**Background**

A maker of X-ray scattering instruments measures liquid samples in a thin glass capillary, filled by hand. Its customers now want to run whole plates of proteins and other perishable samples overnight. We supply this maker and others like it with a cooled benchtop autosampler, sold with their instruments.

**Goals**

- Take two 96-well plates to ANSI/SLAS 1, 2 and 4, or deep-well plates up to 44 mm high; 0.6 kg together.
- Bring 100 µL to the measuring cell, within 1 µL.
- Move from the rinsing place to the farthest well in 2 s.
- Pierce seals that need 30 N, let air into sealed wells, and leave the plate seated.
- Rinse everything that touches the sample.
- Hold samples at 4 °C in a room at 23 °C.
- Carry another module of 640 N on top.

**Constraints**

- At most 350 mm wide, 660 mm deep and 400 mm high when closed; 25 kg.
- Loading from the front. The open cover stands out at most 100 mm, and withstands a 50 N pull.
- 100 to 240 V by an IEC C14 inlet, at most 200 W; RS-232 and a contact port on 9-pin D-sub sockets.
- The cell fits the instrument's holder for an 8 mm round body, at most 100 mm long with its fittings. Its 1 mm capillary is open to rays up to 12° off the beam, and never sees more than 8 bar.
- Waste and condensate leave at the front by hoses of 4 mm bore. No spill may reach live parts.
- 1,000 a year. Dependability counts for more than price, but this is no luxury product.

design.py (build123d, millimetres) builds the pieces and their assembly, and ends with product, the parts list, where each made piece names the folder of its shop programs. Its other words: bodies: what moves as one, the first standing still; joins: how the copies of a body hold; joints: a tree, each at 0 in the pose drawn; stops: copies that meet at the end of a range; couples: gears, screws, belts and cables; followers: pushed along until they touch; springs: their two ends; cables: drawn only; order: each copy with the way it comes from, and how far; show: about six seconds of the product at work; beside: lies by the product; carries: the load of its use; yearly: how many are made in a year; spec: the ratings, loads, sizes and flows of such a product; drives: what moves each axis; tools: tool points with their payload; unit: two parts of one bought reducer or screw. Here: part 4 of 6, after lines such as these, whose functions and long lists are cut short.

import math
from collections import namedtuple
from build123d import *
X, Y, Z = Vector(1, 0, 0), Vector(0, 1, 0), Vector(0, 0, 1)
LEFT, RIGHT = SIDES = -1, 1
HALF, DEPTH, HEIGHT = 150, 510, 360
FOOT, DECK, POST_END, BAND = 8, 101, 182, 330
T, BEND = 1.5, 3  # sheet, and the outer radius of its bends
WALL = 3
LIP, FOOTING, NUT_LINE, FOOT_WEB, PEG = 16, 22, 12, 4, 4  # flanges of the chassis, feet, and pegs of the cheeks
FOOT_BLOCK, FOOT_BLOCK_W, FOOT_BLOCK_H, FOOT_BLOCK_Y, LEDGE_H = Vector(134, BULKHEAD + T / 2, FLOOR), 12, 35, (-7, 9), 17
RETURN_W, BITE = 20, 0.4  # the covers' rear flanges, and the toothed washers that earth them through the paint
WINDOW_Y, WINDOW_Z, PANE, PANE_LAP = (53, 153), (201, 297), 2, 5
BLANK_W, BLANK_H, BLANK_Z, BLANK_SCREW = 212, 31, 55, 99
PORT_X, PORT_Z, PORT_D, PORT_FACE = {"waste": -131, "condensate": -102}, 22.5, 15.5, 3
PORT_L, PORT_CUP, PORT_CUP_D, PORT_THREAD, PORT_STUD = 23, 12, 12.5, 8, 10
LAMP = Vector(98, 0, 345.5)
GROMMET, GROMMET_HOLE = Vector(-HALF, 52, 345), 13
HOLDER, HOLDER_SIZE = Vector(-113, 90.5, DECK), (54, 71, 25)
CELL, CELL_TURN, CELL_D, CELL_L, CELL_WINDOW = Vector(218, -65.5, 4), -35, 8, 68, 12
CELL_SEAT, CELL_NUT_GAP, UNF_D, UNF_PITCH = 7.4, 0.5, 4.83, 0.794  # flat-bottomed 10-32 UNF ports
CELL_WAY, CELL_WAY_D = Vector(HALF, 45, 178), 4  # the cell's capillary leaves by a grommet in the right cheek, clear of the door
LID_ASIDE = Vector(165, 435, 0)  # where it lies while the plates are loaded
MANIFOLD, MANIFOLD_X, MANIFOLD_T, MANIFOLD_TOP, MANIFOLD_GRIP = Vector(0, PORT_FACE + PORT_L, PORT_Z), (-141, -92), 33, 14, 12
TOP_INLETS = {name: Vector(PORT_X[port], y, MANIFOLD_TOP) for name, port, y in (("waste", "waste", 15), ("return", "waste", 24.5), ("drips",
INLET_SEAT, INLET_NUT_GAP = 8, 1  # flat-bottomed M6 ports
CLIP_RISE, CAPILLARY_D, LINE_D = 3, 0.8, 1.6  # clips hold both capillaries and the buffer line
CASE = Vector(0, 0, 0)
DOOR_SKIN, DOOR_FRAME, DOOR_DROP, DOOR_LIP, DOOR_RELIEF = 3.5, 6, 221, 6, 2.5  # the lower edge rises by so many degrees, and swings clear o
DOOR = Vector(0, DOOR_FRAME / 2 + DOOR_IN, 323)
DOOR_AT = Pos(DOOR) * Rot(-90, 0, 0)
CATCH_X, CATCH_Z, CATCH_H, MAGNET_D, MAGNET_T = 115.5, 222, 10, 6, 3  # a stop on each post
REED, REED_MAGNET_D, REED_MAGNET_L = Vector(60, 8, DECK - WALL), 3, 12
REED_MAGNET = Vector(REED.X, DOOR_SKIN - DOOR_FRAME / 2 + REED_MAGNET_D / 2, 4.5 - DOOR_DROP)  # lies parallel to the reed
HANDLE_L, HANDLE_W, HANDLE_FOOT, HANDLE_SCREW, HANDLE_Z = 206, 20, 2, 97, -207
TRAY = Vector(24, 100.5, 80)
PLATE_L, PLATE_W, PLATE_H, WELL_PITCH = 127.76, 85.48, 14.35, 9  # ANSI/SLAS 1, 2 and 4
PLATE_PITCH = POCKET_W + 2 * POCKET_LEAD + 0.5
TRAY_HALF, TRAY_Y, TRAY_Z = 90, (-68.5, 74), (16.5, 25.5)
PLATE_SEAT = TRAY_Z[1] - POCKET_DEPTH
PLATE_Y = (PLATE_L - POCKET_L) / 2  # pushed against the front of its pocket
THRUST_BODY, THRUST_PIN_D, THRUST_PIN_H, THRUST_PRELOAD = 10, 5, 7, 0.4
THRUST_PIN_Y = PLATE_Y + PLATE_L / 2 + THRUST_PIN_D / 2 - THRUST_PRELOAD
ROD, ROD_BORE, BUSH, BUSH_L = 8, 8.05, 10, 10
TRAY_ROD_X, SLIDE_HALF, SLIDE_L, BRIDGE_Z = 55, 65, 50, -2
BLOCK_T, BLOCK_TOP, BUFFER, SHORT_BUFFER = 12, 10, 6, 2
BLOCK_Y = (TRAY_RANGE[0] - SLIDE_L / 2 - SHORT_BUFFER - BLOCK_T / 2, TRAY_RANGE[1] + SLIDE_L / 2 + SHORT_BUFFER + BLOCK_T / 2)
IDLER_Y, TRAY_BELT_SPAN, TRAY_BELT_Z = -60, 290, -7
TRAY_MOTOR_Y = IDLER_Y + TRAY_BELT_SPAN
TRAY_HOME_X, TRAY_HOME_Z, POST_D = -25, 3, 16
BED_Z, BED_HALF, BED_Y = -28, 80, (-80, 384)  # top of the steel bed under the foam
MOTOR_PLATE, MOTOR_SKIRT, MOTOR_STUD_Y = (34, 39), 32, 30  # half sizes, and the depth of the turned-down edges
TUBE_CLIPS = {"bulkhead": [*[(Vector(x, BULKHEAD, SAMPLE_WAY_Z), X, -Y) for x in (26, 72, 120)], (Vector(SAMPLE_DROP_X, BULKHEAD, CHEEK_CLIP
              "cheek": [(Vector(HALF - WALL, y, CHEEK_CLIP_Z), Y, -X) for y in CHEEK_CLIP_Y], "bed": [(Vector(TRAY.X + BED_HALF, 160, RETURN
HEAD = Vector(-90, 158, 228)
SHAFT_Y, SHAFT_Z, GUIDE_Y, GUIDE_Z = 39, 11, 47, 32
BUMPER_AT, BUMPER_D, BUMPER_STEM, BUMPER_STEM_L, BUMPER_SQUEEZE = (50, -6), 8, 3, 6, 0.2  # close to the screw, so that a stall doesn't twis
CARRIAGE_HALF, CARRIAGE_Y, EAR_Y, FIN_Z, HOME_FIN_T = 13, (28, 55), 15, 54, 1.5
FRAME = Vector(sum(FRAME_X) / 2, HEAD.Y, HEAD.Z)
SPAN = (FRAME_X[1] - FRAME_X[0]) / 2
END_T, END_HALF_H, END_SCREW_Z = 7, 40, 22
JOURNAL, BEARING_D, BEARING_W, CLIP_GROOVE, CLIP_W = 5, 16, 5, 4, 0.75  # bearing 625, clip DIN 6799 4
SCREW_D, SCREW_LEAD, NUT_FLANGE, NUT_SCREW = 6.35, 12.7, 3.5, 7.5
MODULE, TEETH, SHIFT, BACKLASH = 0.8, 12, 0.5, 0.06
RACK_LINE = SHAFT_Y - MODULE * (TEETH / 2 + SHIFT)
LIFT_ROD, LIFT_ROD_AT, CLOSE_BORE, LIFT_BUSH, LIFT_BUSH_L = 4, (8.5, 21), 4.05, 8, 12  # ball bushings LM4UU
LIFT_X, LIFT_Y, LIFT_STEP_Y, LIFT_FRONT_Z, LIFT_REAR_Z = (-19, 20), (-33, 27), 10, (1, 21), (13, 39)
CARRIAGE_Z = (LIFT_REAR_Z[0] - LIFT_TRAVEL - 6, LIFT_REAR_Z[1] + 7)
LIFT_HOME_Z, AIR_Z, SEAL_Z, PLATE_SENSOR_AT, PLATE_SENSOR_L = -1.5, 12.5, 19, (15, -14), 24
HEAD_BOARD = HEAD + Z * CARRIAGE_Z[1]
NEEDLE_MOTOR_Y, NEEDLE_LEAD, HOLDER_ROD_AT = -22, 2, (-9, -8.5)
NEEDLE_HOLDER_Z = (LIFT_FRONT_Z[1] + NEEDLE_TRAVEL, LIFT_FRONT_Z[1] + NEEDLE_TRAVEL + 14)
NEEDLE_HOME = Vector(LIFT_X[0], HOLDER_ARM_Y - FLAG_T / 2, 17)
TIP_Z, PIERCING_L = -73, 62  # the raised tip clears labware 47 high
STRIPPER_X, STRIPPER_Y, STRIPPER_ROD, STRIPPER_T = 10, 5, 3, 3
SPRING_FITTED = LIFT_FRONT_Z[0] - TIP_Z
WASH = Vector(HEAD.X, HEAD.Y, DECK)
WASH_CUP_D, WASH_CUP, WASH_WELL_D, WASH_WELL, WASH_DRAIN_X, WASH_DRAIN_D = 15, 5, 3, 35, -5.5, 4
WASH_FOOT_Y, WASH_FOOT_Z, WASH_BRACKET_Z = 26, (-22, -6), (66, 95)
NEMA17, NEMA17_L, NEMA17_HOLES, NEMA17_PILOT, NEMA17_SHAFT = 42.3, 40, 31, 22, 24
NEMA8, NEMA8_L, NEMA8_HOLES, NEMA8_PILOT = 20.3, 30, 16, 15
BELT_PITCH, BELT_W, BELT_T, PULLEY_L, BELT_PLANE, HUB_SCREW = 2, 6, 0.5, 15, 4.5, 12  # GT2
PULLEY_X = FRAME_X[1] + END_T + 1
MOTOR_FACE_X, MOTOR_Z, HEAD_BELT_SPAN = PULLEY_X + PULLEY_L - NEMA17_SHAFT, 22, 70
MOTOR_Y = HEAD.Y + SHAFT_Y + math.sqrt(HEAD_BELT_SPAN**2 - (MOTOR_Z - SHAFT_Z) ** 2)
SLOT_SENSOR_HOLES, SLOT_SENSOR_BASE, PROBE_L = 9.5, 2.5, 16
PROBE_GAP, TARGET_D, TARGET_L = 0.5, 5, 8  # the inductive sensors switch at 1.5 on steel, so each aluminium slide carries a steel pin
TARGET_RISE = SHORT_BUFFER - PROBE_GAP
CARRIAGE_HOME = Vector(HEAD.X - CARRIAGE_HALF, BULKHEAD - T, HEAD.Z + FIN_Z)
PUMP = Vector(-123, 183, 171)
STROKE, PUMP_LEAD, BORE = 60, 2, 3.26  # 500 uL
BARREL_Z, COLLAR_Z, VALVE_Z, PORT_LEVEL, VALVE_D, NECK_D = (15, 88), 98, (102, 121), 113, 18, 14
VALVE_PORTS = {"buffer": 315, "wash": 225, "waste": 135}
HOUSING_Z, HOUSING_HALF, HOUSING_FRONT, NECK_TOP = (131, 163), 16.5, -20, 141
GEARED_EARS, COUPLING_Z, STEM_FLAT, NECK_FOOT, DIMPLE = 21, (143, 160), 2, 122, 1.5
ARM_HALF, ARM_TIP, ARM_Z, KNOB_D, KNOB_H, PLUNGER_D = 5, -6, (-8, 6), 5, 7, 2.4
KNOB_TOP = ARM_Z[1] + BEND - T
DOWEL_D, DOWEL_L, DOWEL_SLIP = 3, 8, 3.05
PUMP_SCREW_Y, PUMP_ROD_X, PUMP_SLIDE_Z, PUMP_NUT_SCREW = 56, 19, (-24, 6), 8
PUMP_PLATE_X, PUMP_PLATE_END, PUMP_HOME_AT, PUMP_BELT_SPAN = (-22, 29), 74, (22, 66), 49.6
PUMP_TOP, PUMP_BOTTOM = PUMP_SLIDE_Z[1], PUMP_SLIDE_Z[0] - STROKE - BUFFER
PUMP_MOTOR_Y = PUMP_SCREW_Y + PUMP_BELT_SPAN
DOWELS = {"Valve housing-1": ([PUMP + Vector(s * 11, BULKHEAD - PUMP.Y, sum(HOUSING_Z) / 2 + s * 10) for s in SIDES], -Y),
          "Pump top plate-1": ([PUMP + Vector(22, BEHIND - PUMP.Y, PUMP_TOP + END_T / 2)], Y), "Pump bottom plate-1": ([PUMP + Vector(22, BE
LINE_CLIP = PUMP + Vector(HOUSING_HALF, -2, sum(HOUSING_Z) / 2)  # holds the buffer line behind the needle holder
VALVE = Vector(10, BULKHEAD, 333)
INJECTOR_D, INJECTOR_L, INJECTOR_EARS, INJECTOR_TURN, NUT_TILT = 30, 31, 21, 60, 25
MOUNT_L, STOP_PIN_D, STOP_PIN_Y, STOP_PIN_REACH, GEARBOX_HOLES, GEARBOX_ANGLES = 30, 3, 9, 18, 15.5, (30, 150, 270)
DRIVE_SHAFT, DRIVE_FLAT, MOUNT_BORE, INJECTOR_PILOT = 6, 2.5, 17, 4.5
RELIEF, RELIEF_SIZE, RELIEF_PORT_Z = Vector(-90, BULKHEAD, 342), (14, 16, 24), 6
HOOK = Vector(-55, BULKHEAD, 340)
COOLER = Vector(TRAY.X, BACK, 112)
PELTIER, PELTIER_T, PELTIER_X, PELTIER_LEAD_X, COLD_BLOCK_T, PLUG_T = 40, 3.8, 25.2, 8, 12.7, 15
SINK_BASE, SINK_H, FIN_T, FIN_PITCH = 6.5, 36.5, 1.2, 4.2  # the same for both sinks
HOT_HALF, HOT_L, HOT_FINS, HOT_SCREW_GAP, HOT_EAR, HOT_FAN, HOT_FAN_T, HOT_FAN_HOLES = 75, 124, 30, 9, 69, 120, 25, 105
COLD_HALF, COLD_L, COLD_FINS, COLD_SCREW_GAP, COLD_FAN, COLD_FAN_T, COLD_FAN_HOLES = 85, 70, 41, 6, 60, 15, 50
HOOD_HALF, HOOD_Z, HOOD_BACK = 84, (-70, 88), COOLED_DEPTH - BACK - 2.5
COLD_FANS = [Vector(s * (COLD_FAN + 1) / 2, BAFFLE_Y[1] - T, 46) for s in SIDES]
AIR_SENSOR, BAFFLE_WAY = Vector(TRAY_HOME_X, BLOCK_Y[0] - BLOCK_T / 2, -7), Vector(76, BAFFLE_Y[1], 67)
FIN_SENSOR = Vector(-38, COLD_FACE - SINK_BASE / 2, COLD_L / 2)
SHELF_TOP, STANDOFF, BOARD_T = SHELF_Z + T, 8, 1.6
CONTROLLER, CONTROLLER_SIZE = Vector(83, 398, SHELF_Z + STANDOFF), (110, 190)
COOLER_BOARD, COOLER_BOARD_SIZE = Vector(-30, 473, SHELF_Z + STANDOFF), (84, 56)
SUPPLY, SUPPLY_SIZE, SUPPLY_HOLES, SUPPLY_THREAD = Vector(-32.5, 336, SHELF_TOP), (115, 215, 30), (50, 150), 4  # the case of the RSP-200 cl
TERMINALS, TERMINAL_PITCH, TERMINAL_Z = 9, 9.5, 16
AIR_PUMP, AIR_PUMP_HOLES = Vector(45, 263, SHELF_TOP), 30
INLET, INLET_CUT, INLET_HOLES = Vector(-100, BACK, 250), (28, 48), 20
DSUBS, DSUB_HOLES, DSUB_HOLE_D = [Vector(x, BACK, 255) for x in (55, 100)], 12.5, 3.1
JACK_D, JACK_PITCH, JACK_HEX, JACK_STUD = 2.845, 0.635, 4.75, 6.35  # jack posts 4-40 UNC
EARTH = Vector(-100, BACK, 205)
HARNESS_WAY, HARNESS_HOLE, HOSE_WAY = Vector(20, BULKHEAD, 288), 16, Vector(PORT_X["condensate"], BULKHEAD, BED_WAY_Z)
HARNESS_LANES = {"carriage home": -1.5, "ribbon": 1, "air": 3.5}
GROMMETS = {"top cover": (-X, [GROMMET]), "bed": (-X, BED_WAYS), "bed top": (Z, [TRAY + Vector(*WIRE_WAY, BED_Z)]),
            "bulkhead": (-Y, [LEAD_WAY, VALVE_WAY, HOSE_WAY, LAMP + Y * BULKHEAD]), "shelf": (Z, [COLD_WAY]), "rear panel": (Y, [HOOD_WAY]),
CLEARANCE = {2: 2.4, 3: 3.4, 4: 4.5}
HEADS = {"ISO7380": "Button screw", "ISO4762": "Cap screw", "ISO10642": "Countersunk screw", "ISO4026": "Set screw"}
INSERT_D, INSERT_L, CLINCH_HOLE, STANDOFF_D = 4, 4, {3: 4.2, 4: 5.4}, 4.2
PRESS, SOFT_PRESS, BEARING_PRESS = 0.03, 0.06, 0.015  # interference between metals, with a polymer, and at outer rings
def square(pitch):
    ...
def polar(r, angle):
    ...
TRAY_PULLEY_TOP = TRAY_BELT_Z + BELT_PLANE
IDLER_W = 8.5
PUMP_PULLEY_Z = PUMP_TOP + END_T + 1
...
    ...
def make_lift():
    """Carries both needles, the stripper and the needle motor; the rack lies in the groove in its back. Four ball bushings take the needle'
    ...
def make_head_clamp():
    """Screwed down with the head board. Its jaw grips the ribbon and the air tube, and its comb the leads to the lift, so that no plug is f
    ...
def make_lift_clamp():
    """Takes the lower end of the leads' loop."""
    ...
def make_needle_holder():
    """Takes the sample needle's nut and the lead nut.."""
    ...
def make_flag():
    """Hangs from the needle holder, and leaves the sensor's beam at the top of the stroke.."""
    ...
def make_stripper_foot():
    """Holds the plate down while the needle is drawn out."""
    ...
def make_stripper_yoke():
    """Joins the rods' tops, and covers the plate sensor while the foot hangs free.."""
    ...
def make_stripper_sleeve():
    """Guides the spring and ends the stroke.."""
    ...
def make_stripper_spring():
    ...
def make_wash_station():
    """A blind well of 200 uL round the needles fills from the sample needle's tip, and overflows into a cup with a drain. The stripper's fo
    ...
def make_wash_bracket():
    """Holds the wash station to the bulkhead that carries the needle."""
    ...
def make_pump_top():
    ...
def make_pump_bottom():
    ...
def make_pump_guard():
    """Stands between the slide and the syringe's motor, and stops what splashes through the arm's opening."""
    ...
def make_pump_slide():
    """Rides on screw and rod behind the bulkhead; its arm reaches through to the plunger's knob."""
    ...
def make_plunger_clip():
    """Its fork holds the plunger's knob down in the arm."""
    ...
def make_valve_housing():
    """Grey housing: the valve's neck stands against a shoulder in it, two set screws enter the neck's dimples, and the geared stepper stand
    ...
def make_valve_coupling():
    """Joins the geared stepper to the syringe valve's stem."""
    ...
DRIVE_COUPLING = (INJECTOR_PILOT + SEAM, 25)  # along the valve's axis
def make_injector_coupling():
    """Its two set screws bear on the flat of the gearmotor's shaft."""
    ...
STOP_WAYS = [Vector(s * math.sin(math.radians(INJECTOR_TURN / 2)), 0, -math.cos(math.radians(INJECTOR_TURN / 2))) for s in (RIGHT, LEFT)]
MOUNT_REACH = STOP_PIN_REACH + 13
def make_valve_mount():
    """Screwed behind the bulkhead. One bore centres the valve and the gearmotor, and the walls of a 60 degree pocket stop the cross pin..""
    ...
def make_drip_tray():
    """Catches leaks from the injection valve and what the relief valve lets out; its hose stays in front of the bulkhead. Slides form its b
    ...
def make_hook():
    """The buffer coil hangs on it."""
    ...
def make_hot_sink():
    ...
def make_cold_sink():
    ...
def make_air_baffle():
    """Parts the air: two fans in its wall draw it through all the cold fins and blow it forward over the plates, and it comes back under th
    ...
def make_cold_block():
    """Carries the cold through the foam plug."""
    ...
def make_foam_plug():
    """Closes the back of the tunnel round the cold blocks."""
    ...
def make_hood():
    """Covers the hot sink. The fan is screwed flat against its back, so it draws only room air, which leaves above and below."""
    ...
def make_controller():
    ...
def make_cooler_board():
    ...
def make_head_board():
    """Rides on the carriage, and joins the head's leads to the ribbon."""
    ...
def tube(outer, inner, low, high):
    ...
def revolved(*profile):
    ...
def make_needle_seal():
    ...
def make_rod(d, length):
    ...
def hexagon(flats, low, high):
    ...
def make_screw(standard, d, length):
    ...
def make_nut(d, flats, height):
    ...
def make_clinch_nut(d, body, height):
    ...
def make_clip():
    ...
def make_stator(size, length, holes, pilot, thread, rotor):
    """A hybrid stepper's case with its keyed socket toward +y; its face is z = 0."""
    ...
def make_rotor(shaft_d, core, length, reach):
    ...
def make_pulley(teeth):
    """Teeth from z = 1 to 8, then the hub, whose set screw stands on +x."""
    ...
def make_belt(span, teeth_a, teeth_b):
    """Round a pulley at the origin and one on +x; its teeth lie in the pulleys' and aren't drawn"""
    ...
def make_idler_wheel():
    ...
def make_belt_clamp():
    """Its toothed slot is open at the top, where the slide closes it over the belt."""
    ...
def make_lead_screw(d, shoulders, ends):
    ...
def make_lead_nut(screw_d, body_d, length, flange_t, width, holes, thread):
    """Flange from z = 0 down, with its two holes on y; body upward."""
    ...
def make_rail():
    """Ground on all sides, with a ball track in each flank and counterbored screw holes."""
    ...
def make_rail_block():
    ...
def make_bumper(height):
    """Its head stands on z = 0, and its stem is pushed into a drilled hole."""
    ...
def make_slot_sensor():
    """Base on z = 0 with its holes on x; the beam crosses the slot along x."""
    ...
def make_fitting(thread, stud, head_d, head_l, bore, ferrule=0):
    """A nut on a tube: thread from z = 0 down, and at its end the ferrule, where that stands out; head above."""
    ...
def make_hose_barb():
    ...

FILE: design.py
RELIEF_PORTS = [Vector(0, -RELIEF_SIZE[1], s * RELIEF_PORT_Z) for s in SIDES]


def make_relief_valve():
    """The buffer line runs through it by two 1/4-28 UNF ports; its vent points down into the drip tray."""
    w, d, h = RELIEF_SIZE
    with BuildPart() as valve:
        prism(oblong(both(w / 2), both(h / 2), 2), "Y", (-d, 0))
        boss((0, -d / 2, -h / 2), -Z, 4, 8)
        boss((0, -d / 2, -h / 2 - 8), Z, VALVE_BORE, 8, Mode.SUBTRACT)
        boss((0, 7 - d, -RELIEF_PORT_Z - 1), Z, VALVE_BORE, 2 * RELIEF_PORT_Z + 2, Mode.SUBTRACT)
        for at in RELIEF_PORTS:
            boss(at, Y, 6, 5, Mode.SUBTRACT)
            boss(at, Y, 1, 7, Mode.SUBTRACT)
            boss(Z * at.Z, -Y, 3, 6, Mode.SUBTRACT)
    return valve.part


def make_piercing_needle():
    low = LIFT_FRONT_Z[0]
    with BuildPart() as needle:
        turned([(0, low + 10), (UNF_D / 2, low + 10), (UNF_D / 2, low), (4, low), (4, low - 7), (2, low - 8), (2, TIP_Z + PIERCING_L - 6), (0.7, TIP_Z + PIERCING_L - 7), (0.7, TIP_Z), (0, TIP_Z)])
        boss((0, 0, TIP_Z), Z, 1, low + 10 - TIP_Z, Mode.SUBTRACT)
        prism(outline((-1, TIP_Z - 0.5), (1, TIP_Z - 0.5), (1, TIP_Z + 3.5)), "Y", both(1), Mode.SUBTRACT)  # bevel
    return needle.part


def make_thrust_pin():
    """Its sprung pin, whose cone leads the plate down, is drawn pushed aside."""
    r, top = THRUST_PIN_D / 2, PLATE_SEAT + THRUST_PIN_H
    with BuildPart() as pin:
        boss((0, 0, TRAY_Z[0]), Z, THRUST_BODY + PRESS, PLATE_SEAT - TRAY_Z[0])
        turned([(0, PLATE_SEAT), (r, PLATE_SEAT), (r, PLATE_SEAT + 2), (0.3, top), (0, top)], Y * THRUST_PRELOAD)
    return pin.part


def make_toothed_washer():
    with BuildPart() as washer:
        with BuildSketch():
            Circle(3)
            Circle(1.6, mode=Mode.SUBTRACT)
            with PolarLocations(3, 9):
                Rectangle(1.4, 0.6, mode=Mode.SUBTRACT)
        extrude(amount=BITE)
    return washer.part


def make_cable_entry():
    """A grommet through bulkhead and channel, whose back wall grips the ribbon, the air tube and a lead."""
    r, wall = HARNESS_HOLE / 2, (3, 6)
    with BuildPart() as entry:
        turned([(0, wall[1]), (r, wall[1]), (r + 1.5, 0), (r, 0), (r, -2 * T), (r + 1.5, -2 * T), (r, -3 * T), (r - 1, -3 * T), (r - 1, wall[0]), (0, wall[0])])
        for name, x in HARNESS_LANES.items():
            prism(slots([(x, 0)], 8.1, 0.9, 90) if name == "ribbon" else Pos(x, 0) * oblong(both(1), both(1), 0.9), "Z", wall, Mode.SUBTRACT)
    return entry.part


def make_tube_clip(d):
    """The tube runs along x, and snaps into its eye."""
    top = CLIP_RISE + 2
    with BuildPart() as clip:
        prism(oblong(both(5), both(5), 1), "Z", (0, 1))
        block(both(3), both(2), (1, top))
        boss((-3, 0, CLIP_RISE), X, d, 6, Mode.SUBTRACT)
        block(both(3), both(0.35 * d), (CLIP_RISE, top), Mode.SUBTRACT)
    return clip.part


def make_tube_grommet():
    """Its bore grips the capillary."""
    bore, r = CAPILLARY_D / 2, CELL_WAY_D / 2
    return revolved((bore, 1.5), (r, 1.5), (r + 1.5, 0), (r, 0), (r, -WALL), (r + 1, -WALL), (r - 0.5, -WALL - 1.5), (bore, -WALL - 1.5))


def make_sample_needle():
    top = NEEDLE_HOLDER_Z[1]
    with BuildPart() as needle:
        turned([(0, top), (UNF_D / 2, top), (UNF_D / 2, top - 10), (0.4, top - 10), (0.4, TIP_Z + 3), (0, TIP_Z + 3)])
        hexagon(6, top, top + 5)
        boss((0, 0, TIP_Z), Z, 0.25, top + 5 - TIP_Z, Mode.SUBTRACT)
    return needle.part


def make_air_nipple():
    with BuildPart() as nipple:
        turned([(0, -4), (1.5, -4), (1.5, 2), (0.7, 2), (0.7, 4), (0.85, 4), (0.6, 6), (0, 6)])
        hexagon(4.5, 0, 2)
        boss((0, 0, -4), Z, 0.8, 10, Mode.SUBTRACT)
    return nipple.part


def make_syringe_collar():
    """Knurled nut with a 1/4-28 UNF stud."""
    top = VALVE_Z[0]
    return revolved((0.5, top + 6), (3, top + 6), (3, COLLAR_Z), (4.5, COLLAR_Z), (5, COLLAR_Z - 0.5), (5, BARREL_Z[1] - 1), (3.9, BARREL_Z[1] - 1), (3.9, BARREL_Z[1]), (0.5, BARREL_Z[1]))


def make_plunger():
    knob, tip, r = KNOB_TOP, BARREL_Z[1] - 0.5, PLUNGER_D / 2
    return revolved((0, knob - KNOB_H), (KNOB_D / 2, knob - KNOB_H), (KNOB_D / 2, knob), (r, knob), (r, tip - 5), (BORE / 2 - 0.01, tip - 5), (BORE / 2 - 0.01, tip), (0, tip))


VALVE_PORT_WAYS = {name: Vector(*polar(1, a), 0) for name, a in VALVE_PORTS.items()}
VALVE_STEM, PLUG_D, VALVE_BORE = (PORT_LEVEL - 3, COUPLING_Z[0] + 8), 6, 1.5


def make_syringe_valve():
    with BuildPart() as valve:
        turned([(0, VALVE_Z[0]), (6, VALVE_Z[0]), (VALVE_D / 2, VALVE_Z[0] + 5), (VALVE_D / 2, NECK_FOOT), (0, NECK_FOOT)])
        boss((0, 0, VALVE_Z[0]), Z, 6, 6, Mode.SUBTRACT)
        boss((0, 0, VALVE_Z[0]), Z, VALVE_BORE, PORT_LEVEL - VALVE_Z[0], Mode.SUBTRACT)
        boss((0, 0, VALVE_STEM[0] - 0.03), Z, PLUG_D + 0.06, VALVE_Z[1] - VALVE_STEM[0] + 0.06, Mode.SUBTRACT)
        boss((0, 0, VALVE_Z[1]), Z, JOURNAL + 0.06, NECK_FOOT - VALVE_Z[1], Mode.SUBTRACT)
        for way in VALVE_PORT_WAYS.values():
            boss(Z * PORT_LEVEL + way * 4, way, 6, 6, Mode.SUBTRACT)
            boss(Z * PORT_LEVEL, way, VALVE_BORE, 4, Mode.SUBTRACT)
    return valve.part


def make_valve_neck():
    """The valve's steel neck; its two dimples clock the ports, and take the drive's torque and the plunger's pull."""
    with BuildPart() as neck:
        turned([(JOURNAL / 2 + 0.03, NECK_FOOT), (NECK_D / 2, NECK_FOOT), (NECK_D / 2, NECK_TOP - 0.5), (NECK_D / 2 - 0.5, NECK_TOP), (JOURNAL / 2 + 0.03, NECK_TOP)])
        for at in mouths("valve neck", PUMP, 0):
            boss((0, -NECK_D / 2, at.Z), Y, 3.1, DIMPLE, Mode.SUBTRACT)
    return neck.part


def make_valve_plug():
    """Its elbow joins the syringe to one port at a time."""
    with BuildPart() as plug:
        boss((0, 0, VALVE_STEM[0]), Z, PLUG_D, VALVE_Z[1] - VALVE_STEM[0])
        boss((0, 0, VALVE_Z[1]), Z, JOURNAL, VALVE_STEM[1] - VALVE_Z[1])
        boss((0, 0, VALVE_STEM[0]), Z, VALVE_BORE, PORT_LEVEL - VALVE_STEM[0] + 1, Mode.SUBTRACT)
        boss(Z * PORT_LEVEL, VALVE_PORT_WAYS["buffer"], VALVE_BORE - 0.1, PLUG_D, Mode.SUBTRACT)
        block(both(JOURNAL), (-JOURNAL, -STEM_FLAT), (COUPLING_Z[0], VALVE_STEM[1]), Mode.SUBTRACT)
    return plug.part


GEARED_D, GEARED_L, GEARED_SHAFT = 35, 22, 10


def make_geared_stepper():
    """Its flange lies on z = 0, and its shaft points down."""
    with BuildPart() as motor:
        boss((0, 0, 0), Z, GEARED_D, GEARED_L)
        for at in mouths("valve motor", PUMP + Z * HOUSING_Z[1], 1):
            prism(slots([(at.X / 2, at.Y / 2)], GEARED_EARS, 7, math.degrees(math.atan2(at.Y, at.X))), "Z", (0, 1))
            boss(at, Z, 3.2, 1, Mode.SUBTRACT)
        block(both(6), (GEARED_D / 2 - 2, GEARED_D / 2 + 4), (8, 16))
        turned([(0, 0), (2.53, 0), (2.53, 1.97), (6.03, 1.97), (6.03, 6.03), (0, 6.03)], mode=Mode.SUBTRACT)
    return motor.part


def make_geared_shaft():
    with BuildPart() as part:
        turned([(0, -GEARED_SHAFT), (JOURNAL / 2, -GEARED_SHAFT), (JOURNAL / 2, 2), (6, 2), (6, 6), (0, 6)])
        block(both(JOURNAL), (-JOURNAL, -STEM_FLAT), (-GEARED_SHAFT, -2), Mode.SUBTRACT)
    return part.part


INJECTOR_PORTS = [(Vector(x, -INJECTOR_L, z), Vector(x / 8 * math.sin(math.radians(NUT_TILT)), -math.cos(math.radians(NUT_TILT)), z / 8 * math.sin(math.radians(NUT_TILT))))
                  for x, z in (polar(8, 180 - 60 * k) for k in range(6))]


GROOVE_R = 6


def make_injector():
    """Six 10-32 UNF ports, numbered clockwise from the left."""
    with BuildPart() as valve:
        turned([(0, 0), (INJECTOR_D / 2, 0), (INJECTOR_D / 2, 21), (INJECTOR_D / 2 - 0.5, 21.5), (INJECTOR_D / 2, 22), (INJECTOR_D / 2, INJECTOR_L - 3), (9, INJECTOR_L), (0, INJECTOR_L)], way=-Y)
        prism(slots([(0, 0)], 2 * INJECTOR_EARS, 10), "Y", (-4, 0))
        turned(chamfered(MOUNT_BORE - 0.05, (-1, INJECTOR_PILOT)), way=Y)  # pilot
        passes("injector", VALVE, 4)
        turned([(0, -INJECTOR_PILOT), (3.03, -INJECTOR_PILOT), (3.03, 9.97), (9.03, 9.97), (9.03, 20.03), (0, 20.03)], way=-Y, mode=Mode.SUBTRACT)
        for at, way in INJECTOR_PORTS:
            boss(at - way * 5, way, 5, 8, Mode.SUBTRACT)
        for x, z in (polar(GROOVE_R, a) for a in range(0, 360, INJECTOR_TURN)):
            boss((x, -20, z), -Y, 1, 8, Mode.SUBTRACT)
    return valve.part


def make_injector_rotor():
    """Three grooves join ports 1-2, 3-4 and 5-6, and after the turn 2-3, 4-5 and 6-1."""
    with BuildSketch() as grooves:
        for start in range(0, 360, 2 * INJECTOR_TURN):
            SlotArc(Edge.make_three_point_arc(*[polar(GROOVE_R, start + k * INJECTOR_TURN / 2) for k in range(3)]), 1)
    with BuildPart() as rotor:
        turned([(0, -STOP_PIN_Y - 3), (3, -STOP_PIN_Y - 3), (3, 10), (9, 10), (9, 20), (0, 20)], way=-Y)
        prism(slots([(0, 0)], 8, 3, INJECTOR_TURN / 2 - 90), "Y", (STOP_PIN_Y - 2, STOP_PIN_Y + 3), Mode.SUBTRACT)
        prism(grooves.sketch, "Y", (-20, -19), Mode.SUBTRACT)
    return rotor.part


GEARMOTOR_L = 68


def make_gearmotor():
    """Its face is z = 0, and its shaft points to +z."""
    with BuildPart() as motor:
        turned([(0, 3), (6, 3), (6, 0), (18.5, 0), (18.5, -24), (17, -24), (17, 4 - GEARMOTOR_L), (6, 4 - GEARMOTOR_L), (6, -GEARMOTOR_L), (0, -GEARMOTOR_L)])
        turned([(0, 3), (3.03, 3), (3.03, -3.97), (8.03, -3.97), (8.03, -10.03), (0, -10.03)], mode=Mode.SUBTRACT)
        for a in GEARBOX_ANGLES:
            boss((*polar(GEARBOX_HOLES, a), 0), -Z, 3, 4, Mode.SUBTRACT)
    return motor.part


def make_gearmotor_shaft():
    with BuildPart() as part:
        turned([(0, 17), (DRIVE_SHAFT / 2, 17), (DRIVE_SHAFT / 2, -4), (8, -4), (8, -10), (0, -10)])
        block(both(DRIVE_SHAFT / 2), (DRIVE_FLAT, DRIVE_SHAFT), (5, 17), Mode.SUBTRACT)
    return part.part


def make_fan(size, thick, holes, bore):
    with BuildPart() as fan:
        prism(oblong(both(size / 2), both(size / 2), 4), "Z", (0, thick))
        boss((0, 0, 0), Z, size - 3, thick, Mode.SUBTRACT)
        boss((0, 0, 0), Z, 0.42 * size, thick - 1)
        with PolarLocations(size / 3, 4):
            Box(size / 3 - 1, 3, 2, align=(Align.CENTER, Align.CENTER, Align.MIN))
        with Locations((0, 0, thick / 2 + 0.5)):
            with PolarLocations(0.32 * size, 7):
                Box(0.26 * size, 0.8 * thick, 1, rotation=(35, 0, 0))
        for at in square(holes):
            boss((*at, 0), Z, bore, thick, Mode.SUBTRACT)
    return fan.part


def make_box(x, y, z):
    with BuildPart() as part:
        block(x, y, z)
    return part.part


def make_supply():
    """Enclosed supply with four M4 threads in its floor, and its terminal strip at the back: L, N, earth, three minus and three plus."""
    w, length, h = SUPPLY_SIZE
    with BuildPart() as supply:
        block(both(w / 2), both(length / 2), (0, h))
        block((2 - w / 2, w / 2 - 2), (length / 2 - 14, length / 2), (TERMINAL_Z, h), Mode.SUBTRACT)
        with Locations((0, length / 2 - 7.5, TERMINAL_Z + 3.5)):
            with GridLocations(TERMINAL_PITCH, 0, TERMINALS + 1, 1):
                Box(1.5, 13, 7)
        prism(slots([(x, y) for x in range(-45, 46, 9) for y in range(-80, 71, 50)], 34, 4, 90), "Z", (h - 1, h), Mode.SUBTRACT)
        for at in mouths("supply", SUPPLY, T):
            boss(at, Z, FIX["supply"].d, SUPPLY_THREAD + 1, Mode.SUBTRACT)
    return supply.part


def make_air_pump():
    with BuildPart() as pump:
        prism(oblong(both(12), both(AIR_PUMP_HOLES + 5), 3), "Z", (0, WALL))
        block(both(14), (-24, -4), (WALL, 33))
        boss((0, -4, 16), Y, 27, 28)
        for s in SIDES:
            boss((s * 7, -14, 33), Z, 1.7, 7)
        passes("air pump", AIR_PUMP, WALL)
    return pump.part

def make_inlet():
    """IEC 60320 C14 inlet with a rocker switch and a fuse drawer."""
    w, h = INLET_CUT
    with BuildPart() as inlet:
        prism(outline((-15, -26, 2), (15, -26, 2), (INLET_HOLES + 6, 0, 4), (15, 26, 2), (-15, 26, 2), (-INLET_HOLES - 6, 0, 4)), "Y", (0, WALL))
        prism(oblong(both(w / 2 - 0.2), both(h / 2 - 0.2), 2), "Y", (-28, 0))
        prism(outline((-12, -22), (12, -22), (12, -11), (7, -6), (-7, -6), (-12, -11)), "Y", (-13, WALL), Mode.SUBTRACT)
        for x, z in ((-7, -16), (0, -12), (7, -16)):
            block((x - 1, x + 1), (-13, 0), (z - 2, z + 2))
        block(both(11), (WALL, WALL + 1), (-3, 6))
        prism(outline((WALL, 10), (WALL + 4, 10), (WALL + 1, 22), (WALL, 22)), "X", both(9))
        passes("inlet", INLET, WALL)
    return inlet.part


def make_dsub():
    with BuildPart() as socket:
        prism(oblong(both(15.5), both(6.3), 1), "Y", (-T - 5, -T))
        prism(outline((-7.5, -4, 2), (7.5, -4, 2), (8.5, 4, 2), (-8.5, 4, 2)), "Y", (-14, 4.5))
        for x, z in [(2.77 * k, 1.4) for k in range(-2, 3)] + [(2.77 * (k + 0.5), -1.4) for k in range(-2, 2)]:
            boss((x, 4.5, z), -Y, 1.1, 5, Mode.SUBTRACT)
        for s in SIDES:
            boss((s * DSUB_HOLES, -T, 0), -Y, JACK_D, 5, Mode.SUBTRACT)
    return socket.part


def make_jack_post():
    """Holds the socket, and takes a jackscrew of the plug."""
    with BuildPart() as post:
        boss((0, 0, 0), -Z, JACK_D, JACK_STUD)
        hexagon(JACK_HEX, 0, JACK_HEX)
        boss((0, 0, JACK_HEX), -Z, JACK_D, JACK_HEX - 1, Mode.SUBTRACT)
    return post.part


def make_capillary():
    """Quartz, 1 mm across, with a sleeve bonded over each end."""
    half = [(0.5, CELL_WINDOW), (1, CELL_WINDOW), (1, CELL_L / 2 - CELL_SEAT), (0.45, CELL_L / 2 - CELL_SEAT)]
    return revolved(*half, *[(r, -z) for r, z in half[::-1]])


def make_stud_sensor(d, height):
    with BuildPart() as sensor:
        boss((0, 0, 0), -Z, 3, 5)
        hexagon(d, 0, height)
    return sensor.part


def make_well_plate():
    with BuildPart() as plate:
        prism(oblong(both(PLATE_W / 2), both(PLATE_L / 2), 3.18), "Z", (0, 2.4))
        prism(oblong(both(PLATE_W / 2 - 2), both(PLATE_L / 2 - 2), 2), "Z", (2.4, PLATE_H))
        prism(oblong(both(PLATE_W / 2 - 3), both(PLATE_L / 2 - 3), 1), "Z", (0, PLATE_H - 1.2), Mode.SUBTRACT)
        with Locations((0, 0, 1.5)):
            with GridLocations(WELL_PITCH, WELL_PITCH, 8, 12):
                Cylinder(4.1, PLATE_H - 2, align=(Align.CENTER, Align.CENTER, Align.MIN))
        with Locations((0, 0, 2.5)):
            with GridLocations(WELL_PITCH, WELL_PITCH, 8, 12):
                Cylinder(3.45, PLATE_H, align=(Align.CENTER, Align.CENTER, Align.MIN), mode=Mode.SUBTRACT)
    return plate.part


BOTTLE_H, BOTTLE_SHOULDER, BOTTLE_CAP = 82, 95, 112


def make_bottle():
    w, d = HOLDER_SIZE[0] - 7.5, HOLDER_SIZE[1] - 7.5
    with BuildPart() as bottle:
        for wall, mode in ((0, Mode.ADD), (1, Mode.SUBTRACT)):
            for z, less in ((wall, 0), (BOTTLE_H, 0), (BOTTLE_SHOULDER - wall, 16)):
                with BuildSketch(Plane.XY.offset(z)):
                    RectangleRounded(w - less - 2 * wall, d - 1.6 * less - 2 * wall, 7 - wall)
            loft(ruled=True, mode=mode)
        boss((0, 0, BOTTLE_SHOULDER), Z, 28, BOTTLE_CAP - BOTTLE_SHOULDER)
        boss((0, 0, BOTTLE_H), Z, 22, BOTTLE_CAP - BOTTLE_H - 2, Mode.SUBTRACT)
        boss((0, 0, BOTTLE_H), Z, 4, BOTTLE_CAP, Mode.SUBTRACT)
    return bottle.part


# ================================================================ places
def screw_name(f):
    return f"{HEADS[f.standard]} M{f.d}x{f.length}"


def screws(name):
    """Every screw of one size, in place."""
    group = [f for f in FIX.values() if screw_name(f) == name]
    screw = make_screw(*group[0][:3])
    return [facing(h, -f.way) * screw for f in group for h in f.heads]


def seats(kind):
    """The places of all inserts, or of all clinch nuts of a size."""
    group = [f for f in FIX.values() if f.seat and f.seat[0] == kind]
    if kind == "Insert":
        return [facing(h + f.way * f.grip, -f.way) for f in group for h in f.heads]
    return [facing(h + f.way * (f.grip + T), f.way) for f in group for h in f.heads]


def across(at, toward, way):
    return Plane(at, x_dir=toward, z_dir=way).location


SCREW_AT, PINION_AT = SHAFTS = [facing(FRAME + Vector(0, SHAFT_Y, s * SHAFT_Z), X) for s in SIDES]
HEAD_MOTORS = [Vector(MOTOR_FACE_X, MOTOR_Y, HEAD.Z + s * MOTOR_Z) for s in SIDES]
HEAD_PULLEYS = [Vector(PULLEY_X, HEAD.Y + SHAFT_Y, HEAD.Z + s * SHAFT_Z) for s in SIDES]
TRAY_MOTOR, TRAY_IDLER = TRAY + Vector(0, TRAY_MOTOR_Y, BED_Z - 2 * T), TRAY + Vector(0, IDLER_Y, TRAY_BELT_Z)
PUMP_MOTOR, PUMP_SCREW = PUMP + Vector(0, PUMP_MOTOR_Y, PUMP_TOP), PUMP + Y * PUMP_SCREW_Y
NEEDLE_MOTOR = HEAD + Vector(0, NEEDLE_MOTOR_Y, LIFT_FRONT_Z[0])
# tray, carriage, lift, syringe
MOTORS = [Pos(TRAY_MOTOR) * Rot(0, 0, 90), *[across(at, -Z, X) for at in HEAD_MOTORS], Pos(PUMP_MOTOR)]
PULLEYS = [facing(TRAY + Vector(0, TRAY_MOTOR_Y, TRAY_PULLEY_TOP), -Z), *[facing((PULLEY_X, at.Y, at.Z), X) for at in HEAD_MOTORS], Pos(PUMP + Vector(0, PUMP_MOTOR_Y, PUMP_PULLEY_Z)),
           *[across(at, -Y, X) for at in HEAD_PULLEYS]]
PUMP_SHOULDERS = (PUMP_BOTTOM - END_T + BEARING_W, PUMP_TOP + END_T - BEARING_W)
PUMP_ENDS = (PUMP_BOTTOM - END_T - 3, PUMP_PULLEY_Z + PULLEY_L)
# on each shaft's shoulders, looking outward: carriage screw, pinion, syringe screw
BEARINGS = [at * facing(Z * (s * SHOULDER), Z * s) for at in SHAFTS for s in SIDES] + [facing(PUMP_SCREW + Z * z, Z * s) for s, z in zip(SIDES, PUMP_SHOULDERS)]
TRAY_ROD_Y = (BLOCK_Y[0] - BLOCK_T / 2, BLOCK_Y[1] + BLOCK_T / 2)
BUSHES = [*[facing(TRAY + Vector(-TRAY_ROD_X, y, 0), Y) for y in (-SLIDE_L / 2, SLIDE_L / 2 - BUSH_L)],
          *[Pos(PUMP_SCREW + Vector(PUMP_ROD_X, 0, z)) for z in (PUMP_SLIDE_Z[0], PUMP_SLIDE_Z[1] - BUSH_L)]]
TARGETS = [facing(TRAY + Vector(TRAY_HOME_X, -SLIDE_L / 2 - TARGET_RISE, TRAY_HOME_Z), Y), facing(PUMP + Vector(*PUMP_HOME_AT, PUMP_TOP), -Z)]
# tray, lift, syringe, load, inject, and last the plate's; each sensing face is at z = 0
PROBES = [facing(TRAY + Vector(TRAY_HOME_X, BLOCK_Y[0] + BLOCK_T / 2, TRAY_HOME_Z), -Y), facing(HEAD + Vector(0, RACK_LINE + MODULE + PROBE_GAP, LIFT_HOME_Z), Y),
          Pos(PUMP + Vector(*PUMP_HOME_AT, PUMP_TOP + PROBE_GAP)), *[facing(VALVE + Y * STOP_PIN_Y + way * (STOP_PIN_REACH + PROBE_GAP), way) for way in STOP_WAYS],
          facing(HEAD + Vector(*PLATE_SENSOR_AT, LIFT_FRONT_Z[1] - PROBE_GAP), -Z)]
LOCK_SEATS = [BLOCK_T, LOCK_SEAT_Y + HEAD.Y - PROBES[1].position.Y, END_T - PROBE_GAP, *[MOUNT_REACH - STOP_PIN_REACH - PROBE_GAP] * 2, LIFT_FRONT_Z[1] - LIFT_FRONT_Z[0] - PROBE_GAP]
FEET = [Vector(h.X, h.Y, FOOT) for key in ("front feet", "middle feet", "rear feet") for h in FIX[key].heads]
HANDLE_NUTS = [facing(at, -Z) for at in mouths("handle", CASE, FIX["handle"].grip)]
STRIPPER_AT = [HEAD + Vector(STRIPPER_X, s * STRIPPER_Y, TIP_Z) for s in SIDES]
VALVE_NUTS = [facing(VALVE + at + way * 2.5, way) for at, way in INJECTOR_PORTS]
SYRINGE_FITTINGS = {name: facing(PUMP + Z * PORT_LEVEL + way * 12, way) for name, way in VALVE_PORT_WAYS.items()}
RELIEF_FITTINGS = [facing(RELIEF + at - Y * 3, -Y) for at in RELIEF_PORTS]
DRAIN_FITTINGS = {name: Pos(MANIFOLD + TOP_INLETS[name] + Z * INLET_NUT_GAP) for name in ("waste", "return")}
BARBS = {**{f"{name} outlet": facing((x, PORT_FACE + PORT_CUP, PORT_Z), -Y) for name, x in PORT_X.items()}, **{name: facing(MANIFOLD + Vector(x, MANIFOLD_T, 0), Y) for name, x in PORT_X.items()},
         "drips": Pos(MANIFOLD + TOP_INLETS["drips"]), "wash": facing(WASH + Vector(WASH_DRAIN_X, 0, WASH_FOOT_Z[0]), -Z)}
MOTOR_STUDS = [facing(TRAY + Vector(0, TRAY_MOTOR_Y + s * MOTOR_STUD_Y, BED_Z), -Z) for s in SIDES]
CELL_AT = Pos(CELL) * Rot(0, 0, CELL_TURN) * facing(CASE, X)
CELL_ENDS = [CELL_AT * facing(Z * s * (CELL_L / 2 + CELL_NUT_GAP), Z * s) for s in SIDES]
WINDOW = Vector(0, sum(WINDOW_Y) / 2, sum(WINDOW_Z) / 2)
HOLDER_ROD_L, LIFT_ROD_L = 70, 100
NEEDLE_MOTOR_AT, AIR_NIPPLE = Pos(NEEDLE_MOTOR), HEAD + Vector(LIFT_X[1], 0, AIR_Z)

if __name__ == "__main__":
    stator, rotor = make_stator(NEMA17, NEMA17_L, NEMA17_HOLES, NEMA17_PILOT, 3, (JOURNAL, 24)), make_rotor(JOURNAL, 24, NEMA17_L, NEMA17_SHAFT)
    pulley, head_belt, bush, target = make_pulley(20), make_belt(HEAD_BELT_SPAN, 20, 20), tube(BUSH + SOFT_PRESS, ROD_BORE, 0, BUSH_L), make_rod(TARGET_D, TARGET_L)
    outer_ring, inner_ring, clip = tube(BEARING_D, 9.1, 0, BEARING_W), tube(8.5, JOURNAL, 0, BEARING_W), make_clip()
    buffer, short_buffer, probe, slot_sensor = tube(12, ROD - 0.2, 0, BUFFER), tube(12, ROD - 0.2, 0, SHORT_BUFFER), make_rod(5, PROBE_L), make_slot_sensor()
    insert, small_clinch, clinch = tube(INSERT_D, 3, -INSERT_L, 0), make_clinch_nut(3, 6.3, 1.5), make_clinch_nut(4, 7.9, 2)
    grommet, lock_nut = revolved((4, 1.5), (8, 1.5), (9, 0), (GROMMET_HOLE / 2, 0), (GROMMET_HOLE / 2, -T), (8.5, -T), (7, -3), (4, -3)), make_nut(5, 8, 2.5)
    handle_nut, handle_washer = make_nut(3, 5.5, 2.4), tube(7, 3.2, 0, 0.5)
    foot, standoff = revolved((2.25, 0), (10, 0), (8.5, -FOOT), (4.5, -FOOT), (4.5, -FOOT_WEB), (2.25, -FOOT_WEB)), tube(STANDOFF_D, 3, 0, STANDOFF)
    side_pane, shoe, port, barb, magnet = make_side_pane(), make_door_shoe(), make_drain_port(), make_hose_barb(), make_rod(MAGNET_D, MAGNET_T)
    foot_block, rod_block, end_plate, well_plate = make_foot_block(), make_rod_block(), make_end_plate(), make_well_plate()
    tray_rod, guide_rod = make_rod(ROD, TRAY_ROD_Y[1] - TRAY_ROD_Y[0]), make_rod(ROD, 2 * (SPAN + END_T))
    lift_rod, stripper_rod = make_rod(LIFT_ROD, LIFT_ROD_L), make_rod(STRIPPER_ROD, SPRING_FITTED + LIFT_FRONT_Z[1] - LIFT_FRONT_Z[0] + 2 * STRIPPER_T)
    sleeve, spring = make_stripper_sleeve(), make_stripper_spring()
    thrust_pin, tube_clip, toothed_washer = make_thrust_pin(), make_tube_clip(CAPILLARY_D), make_toothed_washer()
    earth_washer, nut, stud = tube(9, 4.3, 0, 0.8), make_nut(4, 7, 3.2), revolved((0, 0), (2, 0), (2, 11.5), (1.5, 12), (0, 12))
    lift_bush, cold_fan = tube(LIFT_BUSH, LIFT_ROD + 0.02, 0, LIFT_BUSH_L), make_fan(COLD_FAN, COLD_FAN_T, COLD_FAN_HOLES, CLEARANCE[3])
    tube_fitting, valve_nut = make_fitting(6, 8, 8, 8, 1.7), make_fitting(5, 7.5, 6.5, 9, 1.7)
    peltier, wave_washer = make_box(both(PELTIER / 2), (-PELTIER_T, 0), both(PELTIER / 2)), tube(9, 4.3, 0, 0.5)
    cold_block, thermistor, dsub, jack_post, dowel = make_cold_block(), make_stud_sensor(6, 6), make_dsub(), make_jack_post(), make_rod(DOWEL_D, DOWEL_L)
    assembly = Compound(children=[
        Pos(CASE) * make_floor(),  # Floor-1
        Pos(CASE) * make_bulkhead(),  # Bulkhead-1
        Pos(CASE) * make_rear_panel(),  # Rear panel-1
        Pos(CASE) * make_shelf(),  # Shelf-1
        Pos(CASE) * make_motor_bracket(),  # Motor bracket-1
        Pos(TRAY) * make_bed(),  # Bed-1
        Pos(TRAY) * make_motor_plate(),  # Motor plate-1
        *[at * stud for at in MOTOR_STUDS],  # Motor stud
        *[at * Pos(0, 0, 2 * T) * nut for at in MOTOR_STUDS],  # Motor nut
        *[Pos(at) * foot for at in FEET],  # Foot
        *[Pos(s * FOOT_BLOCK.X, FOOT_BLOCK.Y, FOOT_BLOCK.Z) * foot_block for s in SIDES],  # Foot block
        Pos(CASE) * make_top_cover(),  # Top cover-1
        Pos(CASE) * make_left_panel(),  # Left panel-1
        Pos(CASE) * make_right_panel(),  # Right panel-1
        Pos(CASE) * make_fascia(),  # Fascia-1
        Pos(0, 0, BLANK_Z) * make_blanking_plate(),  # Blanking plate-1
        *[facing(MANIFOLD + X * x, -Y) * port for x in PORT_X.values()],  # Drain port
        *[at * barb for at in BARBS.values()],  # Hose barb
        DRAIN_FITTINGS["waste"] * make_fitting(6, INLET_SEAT + INLET_NUT_GAP, 8, 8, 1.7, 3.5),  # Waste fitting-1
        DRAIN_FITTINGS["return"] * make_fitting(6, INLET_SEAT + INLET_NUT_GAP, 8, 8, 0.85, 3.5),  # Return fitting-1
        Pos(CASE) * make_left_cheek(),  # Left cheek-1
        Pos(CASE) * make_right_cheek(),  # Right cheek-1
        *[facing(WINDOW + X * s * (HALF - WALL), X * -s) * side_pane for s in SIDES],  # Side pane
        facing(LAMP, -Y) * revolved((0, -14), (3, -14), (3, 0), (4.5, 0), (4, 1.5), (2.6, 1.5), (2.4, 1), (1.5, 2.2), (0, 2.6)),  # Lamp-1
        facing(LAMP + Y * T, Y) * make_nut(6, 10, 3.2),  # Lamp nut-1
        *[facing(at, way) * grommet for way, places in GROMMETS.values() for at in places],  # Grommet
        facing(HARNESS_WAY + Y * T, Y) * make_cable_entry(),  # Cable entry-1
        *[across(*place) * tube_clip for places in TUBE_CLIPS.values() for place in places],  # Tube clip
        across(LINE_CLIP, Z, X) * make_tube_clip(LINE_D),  # Line clip-1
        facing(CELL_WAY, X) * make_tube_grommet(),  # Tube grommet-1
        Pos(HOLDER) * make_bottle_holder(),  # Bottle holder-1
        Pos(HOLDER + Z * WALL) * make_bottle(),  # Wash bottle-1
        Pos(MANIFOLD) * make_manifold(),  # Drain manifold-1
        Pos(WASH) * make_wash_station(),  # Wash station-1
        Pos(CASE) * make_wash_bracket(),  # Wash bracket-1
        DOOR_AT * make_door(),  # Door-1
        DOOR_AT * Pos(0, DOOR_SKIN - DOOR_FRAME / 2 + PANE, 0) * Rot(90, 0, 0) * make_door_pane(),  # Door pane-1
        Pos(DOOR + Vector(0, HANDLE_Z, DOOR_FRAME / 2)) * make_handle(),  # Handle-1
        *[at * Pos(0, 0, -0.5) * handle_washer for at in HANDLE_NUTS],  # Handle washer
        *[at * handle_nut for at in HANDLE_NUTS],  # Handle nut
        *[Pos(DOOR) * Rot(0, 90 - 90 * s, 0) * shoe for s in SIDES],  # Door shoe
        Pos(DOOR) * make_hinge_rod(),  # Hinge rod-1
        *[DOOR_AT * facing((s * CATCH_X, DOOR_FRAME / 2 - 0.1, CATCH_Z - DOOR.Z), -Y) * magnet for s in SIDES],  # Magnet
        facing((-CATCH_X, DOOR_FRAME, CATCH_Z), Y) * magnet,  # Magnet-3
        facing((CATCH_X, DOOR_FRAME, CATCH_Z), Y) * magnet,  # Magnet-4
        DOOR_AT * facing(REED_MAGNET - X * REED_MAGNET_L / 2, X) * make_rod(REED_MAGNET_D, REED_MAGNET_L),  # Switch magnet-1
        Pos(REED) * make_box(both(10), both(2.5), (-4, 0)),  # Door switch-1
        Pos(TRAY) * make_tub(),  # Foam tub-1
        Pos(TRAY) * make_tunnel(),  # Foam tunnel-1
        Pos(LID_ASIDE) * Rot(0, 0, -90) * make_lid(),  # Cooling lid-1
        Pos(TRAY) * make_condensate_pan(),  # Condensate pan-1
        *[Pos(TRAY + Y * y) * rod_block for y in BLOCK_Y],  # Rod block
        *[facing(TRAY + Vector(s * TRAY_ROD_X, TRAY_ROD_Y[0], 0), Y) * tray_rod for s in SIDES],  # Tray rod
        *[facing(TRAY + Vector(-TRAY_ROD_X, y - s * BLOCK_T / 2, 0), Y * -s) * short_buffer for s, y in zip(SIDES, BLOCK_Y)],  # Short buffer
        Pos(TRAY) * make_tray_slide(),  # Tray slide-1
        Pos(TRAY) * make_rod_fork(),  # Rod fork-1
        Pos(TRAY) * make_belt_clamp(),  # Belt clamp-1
        Pos(TRAY) * make_tray(),  # Tray-1
        Pos(TRAY) * make_apron(),  # Apron-1
        *[Pos(TRAY + Vector(x, THRUST_PIN_Y, 0)) * thrust_pin for x in both(PLATE_PITCH / 2)],  # Thrust pin
        *[Pos(TRAY + Vector(x, PLATE_Y, PLATE_SEAT)) * well_plate for x in both(PLATE_PITCH / 2)],  # Well plate
        Pos(TRAY + Vector(0, IDLER_Y, BED_Z)) * make_idler_post(),  # Idler post-1
        Pos(TRAY_IDLER) * tube(5.2, 3, -IDLER_W / 2, IDLER_W / 2),  # Idler hub-1
        Pos(TRAY_IDLER) * make_idler_wheel(),  # Idler wheel-1
        across(TRAY_IDLER, Y, Z) * make_belt(TRAY_BELT_SPAN, 20, 20),  # Tray belt-1
        *[at * stator for at in MOTORS],  # Stepper
        *[at * rotor for at in MOTORS],  # Stepper rotor
        MOTORS[0] * Pos(0, 0, T + 0.03) * revolved((JOURNAL / 2 - 0.1, 0.8), (3.2, 0.8), (4.6, 0), (4.9, 0.3), (4, 1.2), (4, 3), (JOURNAL / 2 - 0.1, 3)),  # Shaft seal-1
        *[at * pulley for at in PULLEYS],  # Pulley
        *[across(a + X * BELT_PLANE, Vector(0, b.Y - a.Y, b.Z - a.Z), X) * head_belt for a, b in zip(HEAD_PULLEYS, HEAD_MOTORS)],  # Head belt
        *[at * outer_ring for at in BEARINGS],  # Bearing
        *[at * inner_ring for at in BEARINGS],  # Bearing inner
        *[at * Pos(0, 0, BEARING_W + 0.02) * Rot(0, 0, 180 * (k > 3)) * clip for k, at in enumerate(BEARINGS)],  # Shaft clip
        *[at * bush for at in BUSHES],  # Bush
        *[at * target for at in TARGETS],  # Target pin
        *[at * probe for at in PROBES[:-1]],  # Proximity sensor
        PROBES[-1] * make_rod(5, PLATE_SENSOR_L),  # Plate sensor-1
        *[at * Pos(0, 0, seat) * lock_nut for at, seat in zip(PROBES, LOCK_SEATS)],  # Lock nut
        Pos(FRAME) * make_channel(),  # Channel-1
        *[Pos(FRAME + X * s * SPAN) * Rot(0, 90 - 90 * s, 0) * end_plate for s in SIDES],  # End plate
        facing(FRAME + Vector(-SPAN - END_T, GUIDE_Y, GUIDE_Z), X) * guide_rod,  # Guide rod-1
        Pos(FRAME) * make_rail(),  # Rail-1
        Pos(HEAD) * make_rail_block(),  # Rail block-1
        facing(HEAD + Vector(-CARRIAGE_HALF, *BUMPER_AT), -X) * make_bumper(BUFFER),  # Bumper-1
        facing(HEAD + Vector(CARRIAGE_HALF, *BUMPER_AT), X) * make_bumper(SHORT_BUFFER),  # Short bumper-1
        SCREW_AT * make_lead_screw(SCREW_D, both(SHOULDER), SHAFT_ENDS),  # Carriage screw-1
        PINION_AT * make_pinion_shaft(),  # Pinion shaft-1
        across(CARRIAGE_HOME, Z, -Y) * slot_sensor,  # Slot sensor-1
        Pos(HEAD) * make_carriage(),  # Carriage-1

        facing(HEAD + Vector(-CARRIAGE_HALF, SHAFT_Y, -SHAFT_Z), X) * make_lead_nut(SCREW_D, 8, 9, NUT_FLANGE, 9, NUT_SCREW, 3),  # Carriage nut-1
        *[Pos(HEAD + Vector(s * LIFT_ROD_AT[0], LIFT_ROD_AT[1], CARRIAGE_Z[0])) * lift_rod for s in SIDES],  # Lift rod
        Pos(HEAD_BOARD) * make_head_board(),  # Head board-1
        Pos(HEAD) * make_head_clamp(),  # Head clamp-1
        Pos(HEAD) * make_lift(),  # Lift-1
        *[Pos(HEAD + Vector(s * LIFT_ROD_AT[0], LIFT_ROD_AT[1], z)) * lift_bush for z in (LIFT_REAR_Z[0] + 0.2, LIFT_REAR_Z[1] - LIFT_BUSH_L - 0.2) for s in SIDES],  # Lift bush
        Pos(HEAD) * make_lift_clamp(),  # Lift clamp-1
        Pos(HEAD) * make_rack(),  # Rack-1
        Pos(HEAD) * make_piercing_needle(),  # Piercing needle-1
        Pos(HEAD + Z * SEAL_Z) * make_needle_seal(),  # Needle seal-1
        facing(AIR_NIPPLE, X) * make_air_nipple(),  # Air nipple-1
        facing(HEAD + NEEDLE_HOME, -X) * slot_sensor,  # Slot sensor-2
        NEEDLE_MOTOR_AT * make_stator(NEMA8, NEMA8_L, NEMA8_HOLES, NEMA8_PILOT, 2, (3.5, 10)),  # Needle motor-1
        NEEDLE_MOTOR_AT * make_rotor(3.5, 10, NEMA8_L, NEEDLE_HOLDER_Z[1] + 3),  # Needle screw-1
        facing(HEAD + Vector(0, NEEDLE_MOTOR_Y, NEEDLE_HOLDER_Z[1]), -Z) * make_lead_nut(3.5, 6, 8, 2.5, 8, 6, 2),  # Needle nut-1
        Pos(HEAD + Vector(*HOLDER_ROD_AT, LIFT_FRONT_Z[0] + 2)) * make_rod(LIFT_ROD, HOLDER_ROD_L),  # Holder rod-1
        Pos(HEAD + Vector(*HOLDER_ROD_AT, NEEDLE_HOLDER_Z[1])) * tube(9, LIFT_ROD - 0.08, 0, 1),  # Stop ring-1
        Pos(HEAD) * make_needle_holder(),  # Needle holder-1
        Pos(HEAD) * make_flag(),  # Flag-1
        Pos(HEAD) * make_sample_needle(),  # Sample needle-1
        Pos(HEAD + Z * (TIP_Z - STRIPPER_T)) * make_stripper_foot(),  # Stripper foot-1
        Pos(HEAD + Z * LIFT_FRONT_Z[1]) * make_stripper_yoke(),  # Stripper yoke-1
        *[Pos(at - Z * STRIPPER_T) * stripper_rod for at in STRIPPER_AT],  # Stripper rod
        *[Pos(at) * sleeve for at in STRIPPER_AT],  # Stripper sleeve
        *[Pos(at) * spring for at in STRIPPER_AT],  # Stripper spring
        Pos(PUMP) * make_pump_top(),  # Pump top plate-1
        Pos(PUMP) * make_pump_bottom(),  # Pump bottom plate-1
        Pos(PUMP) * make_pump_guard(),  # Pump guard-1
        Pos(PUMP_SCREW + Vector(PUMP_ROD_X, 0, PUMP_BOTTOM - END_T)) * make_rod(ROD, PUMP_TOP - PUMP_BOTTOM + 2 * END_T),  # Pump rod-1
        Pos(PUMP_SCREW + Vector(PUMP_ROD_X, 0, PUMP_BOTTOM)) * buffer,  # Buffer-1
        Pos(PUMP_SCREW) * make_lead_screw(ROD, PUMP_SHOULDERS, PUMP_ENDS),  # Syringe screw-1
        Pos(PUMP_SCREW + Z * PUMP_SLIDE_Z[0]) * make_lead_nut(ROD, 10.2, 12, NUT_FLANGE, 11, PUMP_NUT_SCREW, 3),  # Syringe nut-1
        Pos(PUMP_SCREW + Z * PUMP_PULLEY_Z) * make_pulley(40),  # Large pulley-1
        across(PUMP + Vector(0, PUMP_MOTOR_Y, PUMP_PULLEY_Z + BELT_PLANE), -Y, Z) * make_belt(PUMP_BELT_SPAN, 20, 40),  # Syringe belt-1
        Pos(PUMP) * make_pump_slide(),  # Pump slide-1
        Pos(PUMP) * make_plunger_clip(),  # Plunger clip-1
        Pos(PUMP) * tube(7.8, BORE, *BARREL_Z),  # Syringe barrel-1
        Pos(PUMP) * make_syringe_collar(),  # Syringe collar-1
        Pos(PUMP) * make_plunger(),  # Plunger-1
        Pos(PUMP) * make_syringe_valve(),  # Syringe valve-1
        Pos(PUMP) * make_valve_neck(),  # Syringe valve neck-1
        Pos(PUMP) * make_valve_plug(),  # Syringe valve rotor-1
        *[at * tube_fitting for at in (SYRINGE_FITTINGS["buffer"], SYRINGE_FITTINGS["waste"], *RELIEF_FITTINGS)],  # Tube fitting
        SYRINGE_FITTINGS["wash"] * make_fitting(6, 8, 8, 8, 3.3),  # Wash fitting-1
        Pos(RELIEF) * make_relief_valve(),  # Relief valve-1
        Pos(PUMP) * make_valve_housing(),  # Valve housing-1
        *[facing(at - way * T, way) * dowel for places, way in DOWELS.values() for at in places],  # Dowel pin
        Pos(PUMP + Z * COUPLING_Z[0]) * make_valve_coupling(),  # Valve coupling-1
        Pos(PUMP + Z * HOUSING_Z[1]) * make_geared_stepper(),  # Valve motor-1
        Pos(PUMP + Z * HOUSING_Z[1]) * make_geared_shaft(),  # Valve motor shaft-1
        Pos(VALVE) * make_injector(),  # Injection valve-1
        Pos(VALVE) * make_injector_rotor(),  # Injection rotor-1
        VALVE_NUTS[0] * revolved((0, -7.5), (2.5, -7.5), (2.5, 0), (3.25, 0), (3.25, 8.2), (2.45, 9), (0, 9)),  # Valve plug-1
        VALVE_NUTS[1] * make_fitting(5, 7.5, 6.5, 9, 0.85),  # Capillary nut-1
        *[at * valve_nut for at in VALVE_NUTS[2:]],  # Valve nut
        Pos(VALVE) * make_valve_mount(),  # Valve mount-1
        facing(VALVE + Y * DRIVE_COUPLING[0], Y) * make_injector_coupling(),  # Injector coupling-1
        facing(VALVE + Y * STOP_PIN_Y + STOP_WAYS[0] * STOP_PIN_REACH, -STOP_WAYS[0]) * make_rod(STOP_PIN_D, 24),  # Stop pin-1
        facing(VALVE + Y * (T + MOUNT_L), -Y) * make_gearmotor(),  # Gearmotor-1
        facing(VALVE + Y * (T + MOUNT_L), -Y) * make_gearmotor_shaft(),  # Gearmotor shaft-1
        Pos(CASE) * make_drip_tray(),  # Drip tray-1
        Pos(HOOK) * make_hook(),  # Coil hook-1
        Pos(COOLER) * make_hot_sink(),  # Hot sink-1
        Pos(COOLER) * make_cold_sink(),  # Cold sink-1
        *[Pos(COOLER + X * s * PELTIER_X) * cold_block for s in SIDES],  # Cold block
        Pos(COOLER) * make_foam_plug(),  # Foam plug-1
        Pos(COOLER) * make_hood(),  # Cooler hood-1
        *[Pos(COOLER + X * s * PELTIER_X) * peltier for s in SIDES],  # Peltier module
        *[facing(h, -Y) * wave_washer for h in FIX["cooler clamp"].heads],  # Wave washer
        facing(COOLER + Y * (HOOD_BACK - T), -Y) * make_fan(HOT_FAN, HOT_FAN_T, HOT_FAN_HOLES, 4),  # Hot fan-1
        Pos(TRAY) * make_air_baffle(),  # Air baffle-1
        *[facing(TRAY + at, -Y) * cold_fan for at in COLD_FANS],  # Cold fan
        facing(COOLER + Vector(HOT_EAR, SINK_BASE, 0), Y) * make_stud_sensor(12, 8),  # Thermal cutout-1
        facing(COOLER + Vector(-HOT_EAR, SINK_BASE, 0), Y) * thermistor,  # Thermistor-1
        facing(TRAY + AIR_SENSOR, -Y) * thermistor,  # Thermistor-2
        Pos(COOLER + FIN_SENSOR) * thermistor,  # Thermistor-3
        Pos(CONTROLLER) * make_controller(),  # Controller board-1
        Pos(COOLER_BOARD) * make_cooler_board(),  # Cooler board-1
        *[Pos(at) * standoff for at in STANDOFFS],  # Standoff
        Pos(SUPPLY) * make_supply(),  # Power supply-1
        Pos(AIR_PUMP) * make_air_pump(),  # Air pump-1
        Pos(INLET) * make_inlet(),  # Mains inlet-1
        *[Pos(at) * dsub for at in DSUBS],  # Data socket
        *[facing(at, Y) * jack_post for at in JACK_POSTS],  # Jack post
        facing(EARTH, -Y) * stud,  # Earth stud-1
        *[facing(EARTH - Y * (T + 4 * k), -Y) * earth_washer for k in range(2)],  # Earth washer
        *[facing(EARTH - Y * (T + 4 * k + 0.8), -Y) * nut for k in range(2)],  # Earth nut
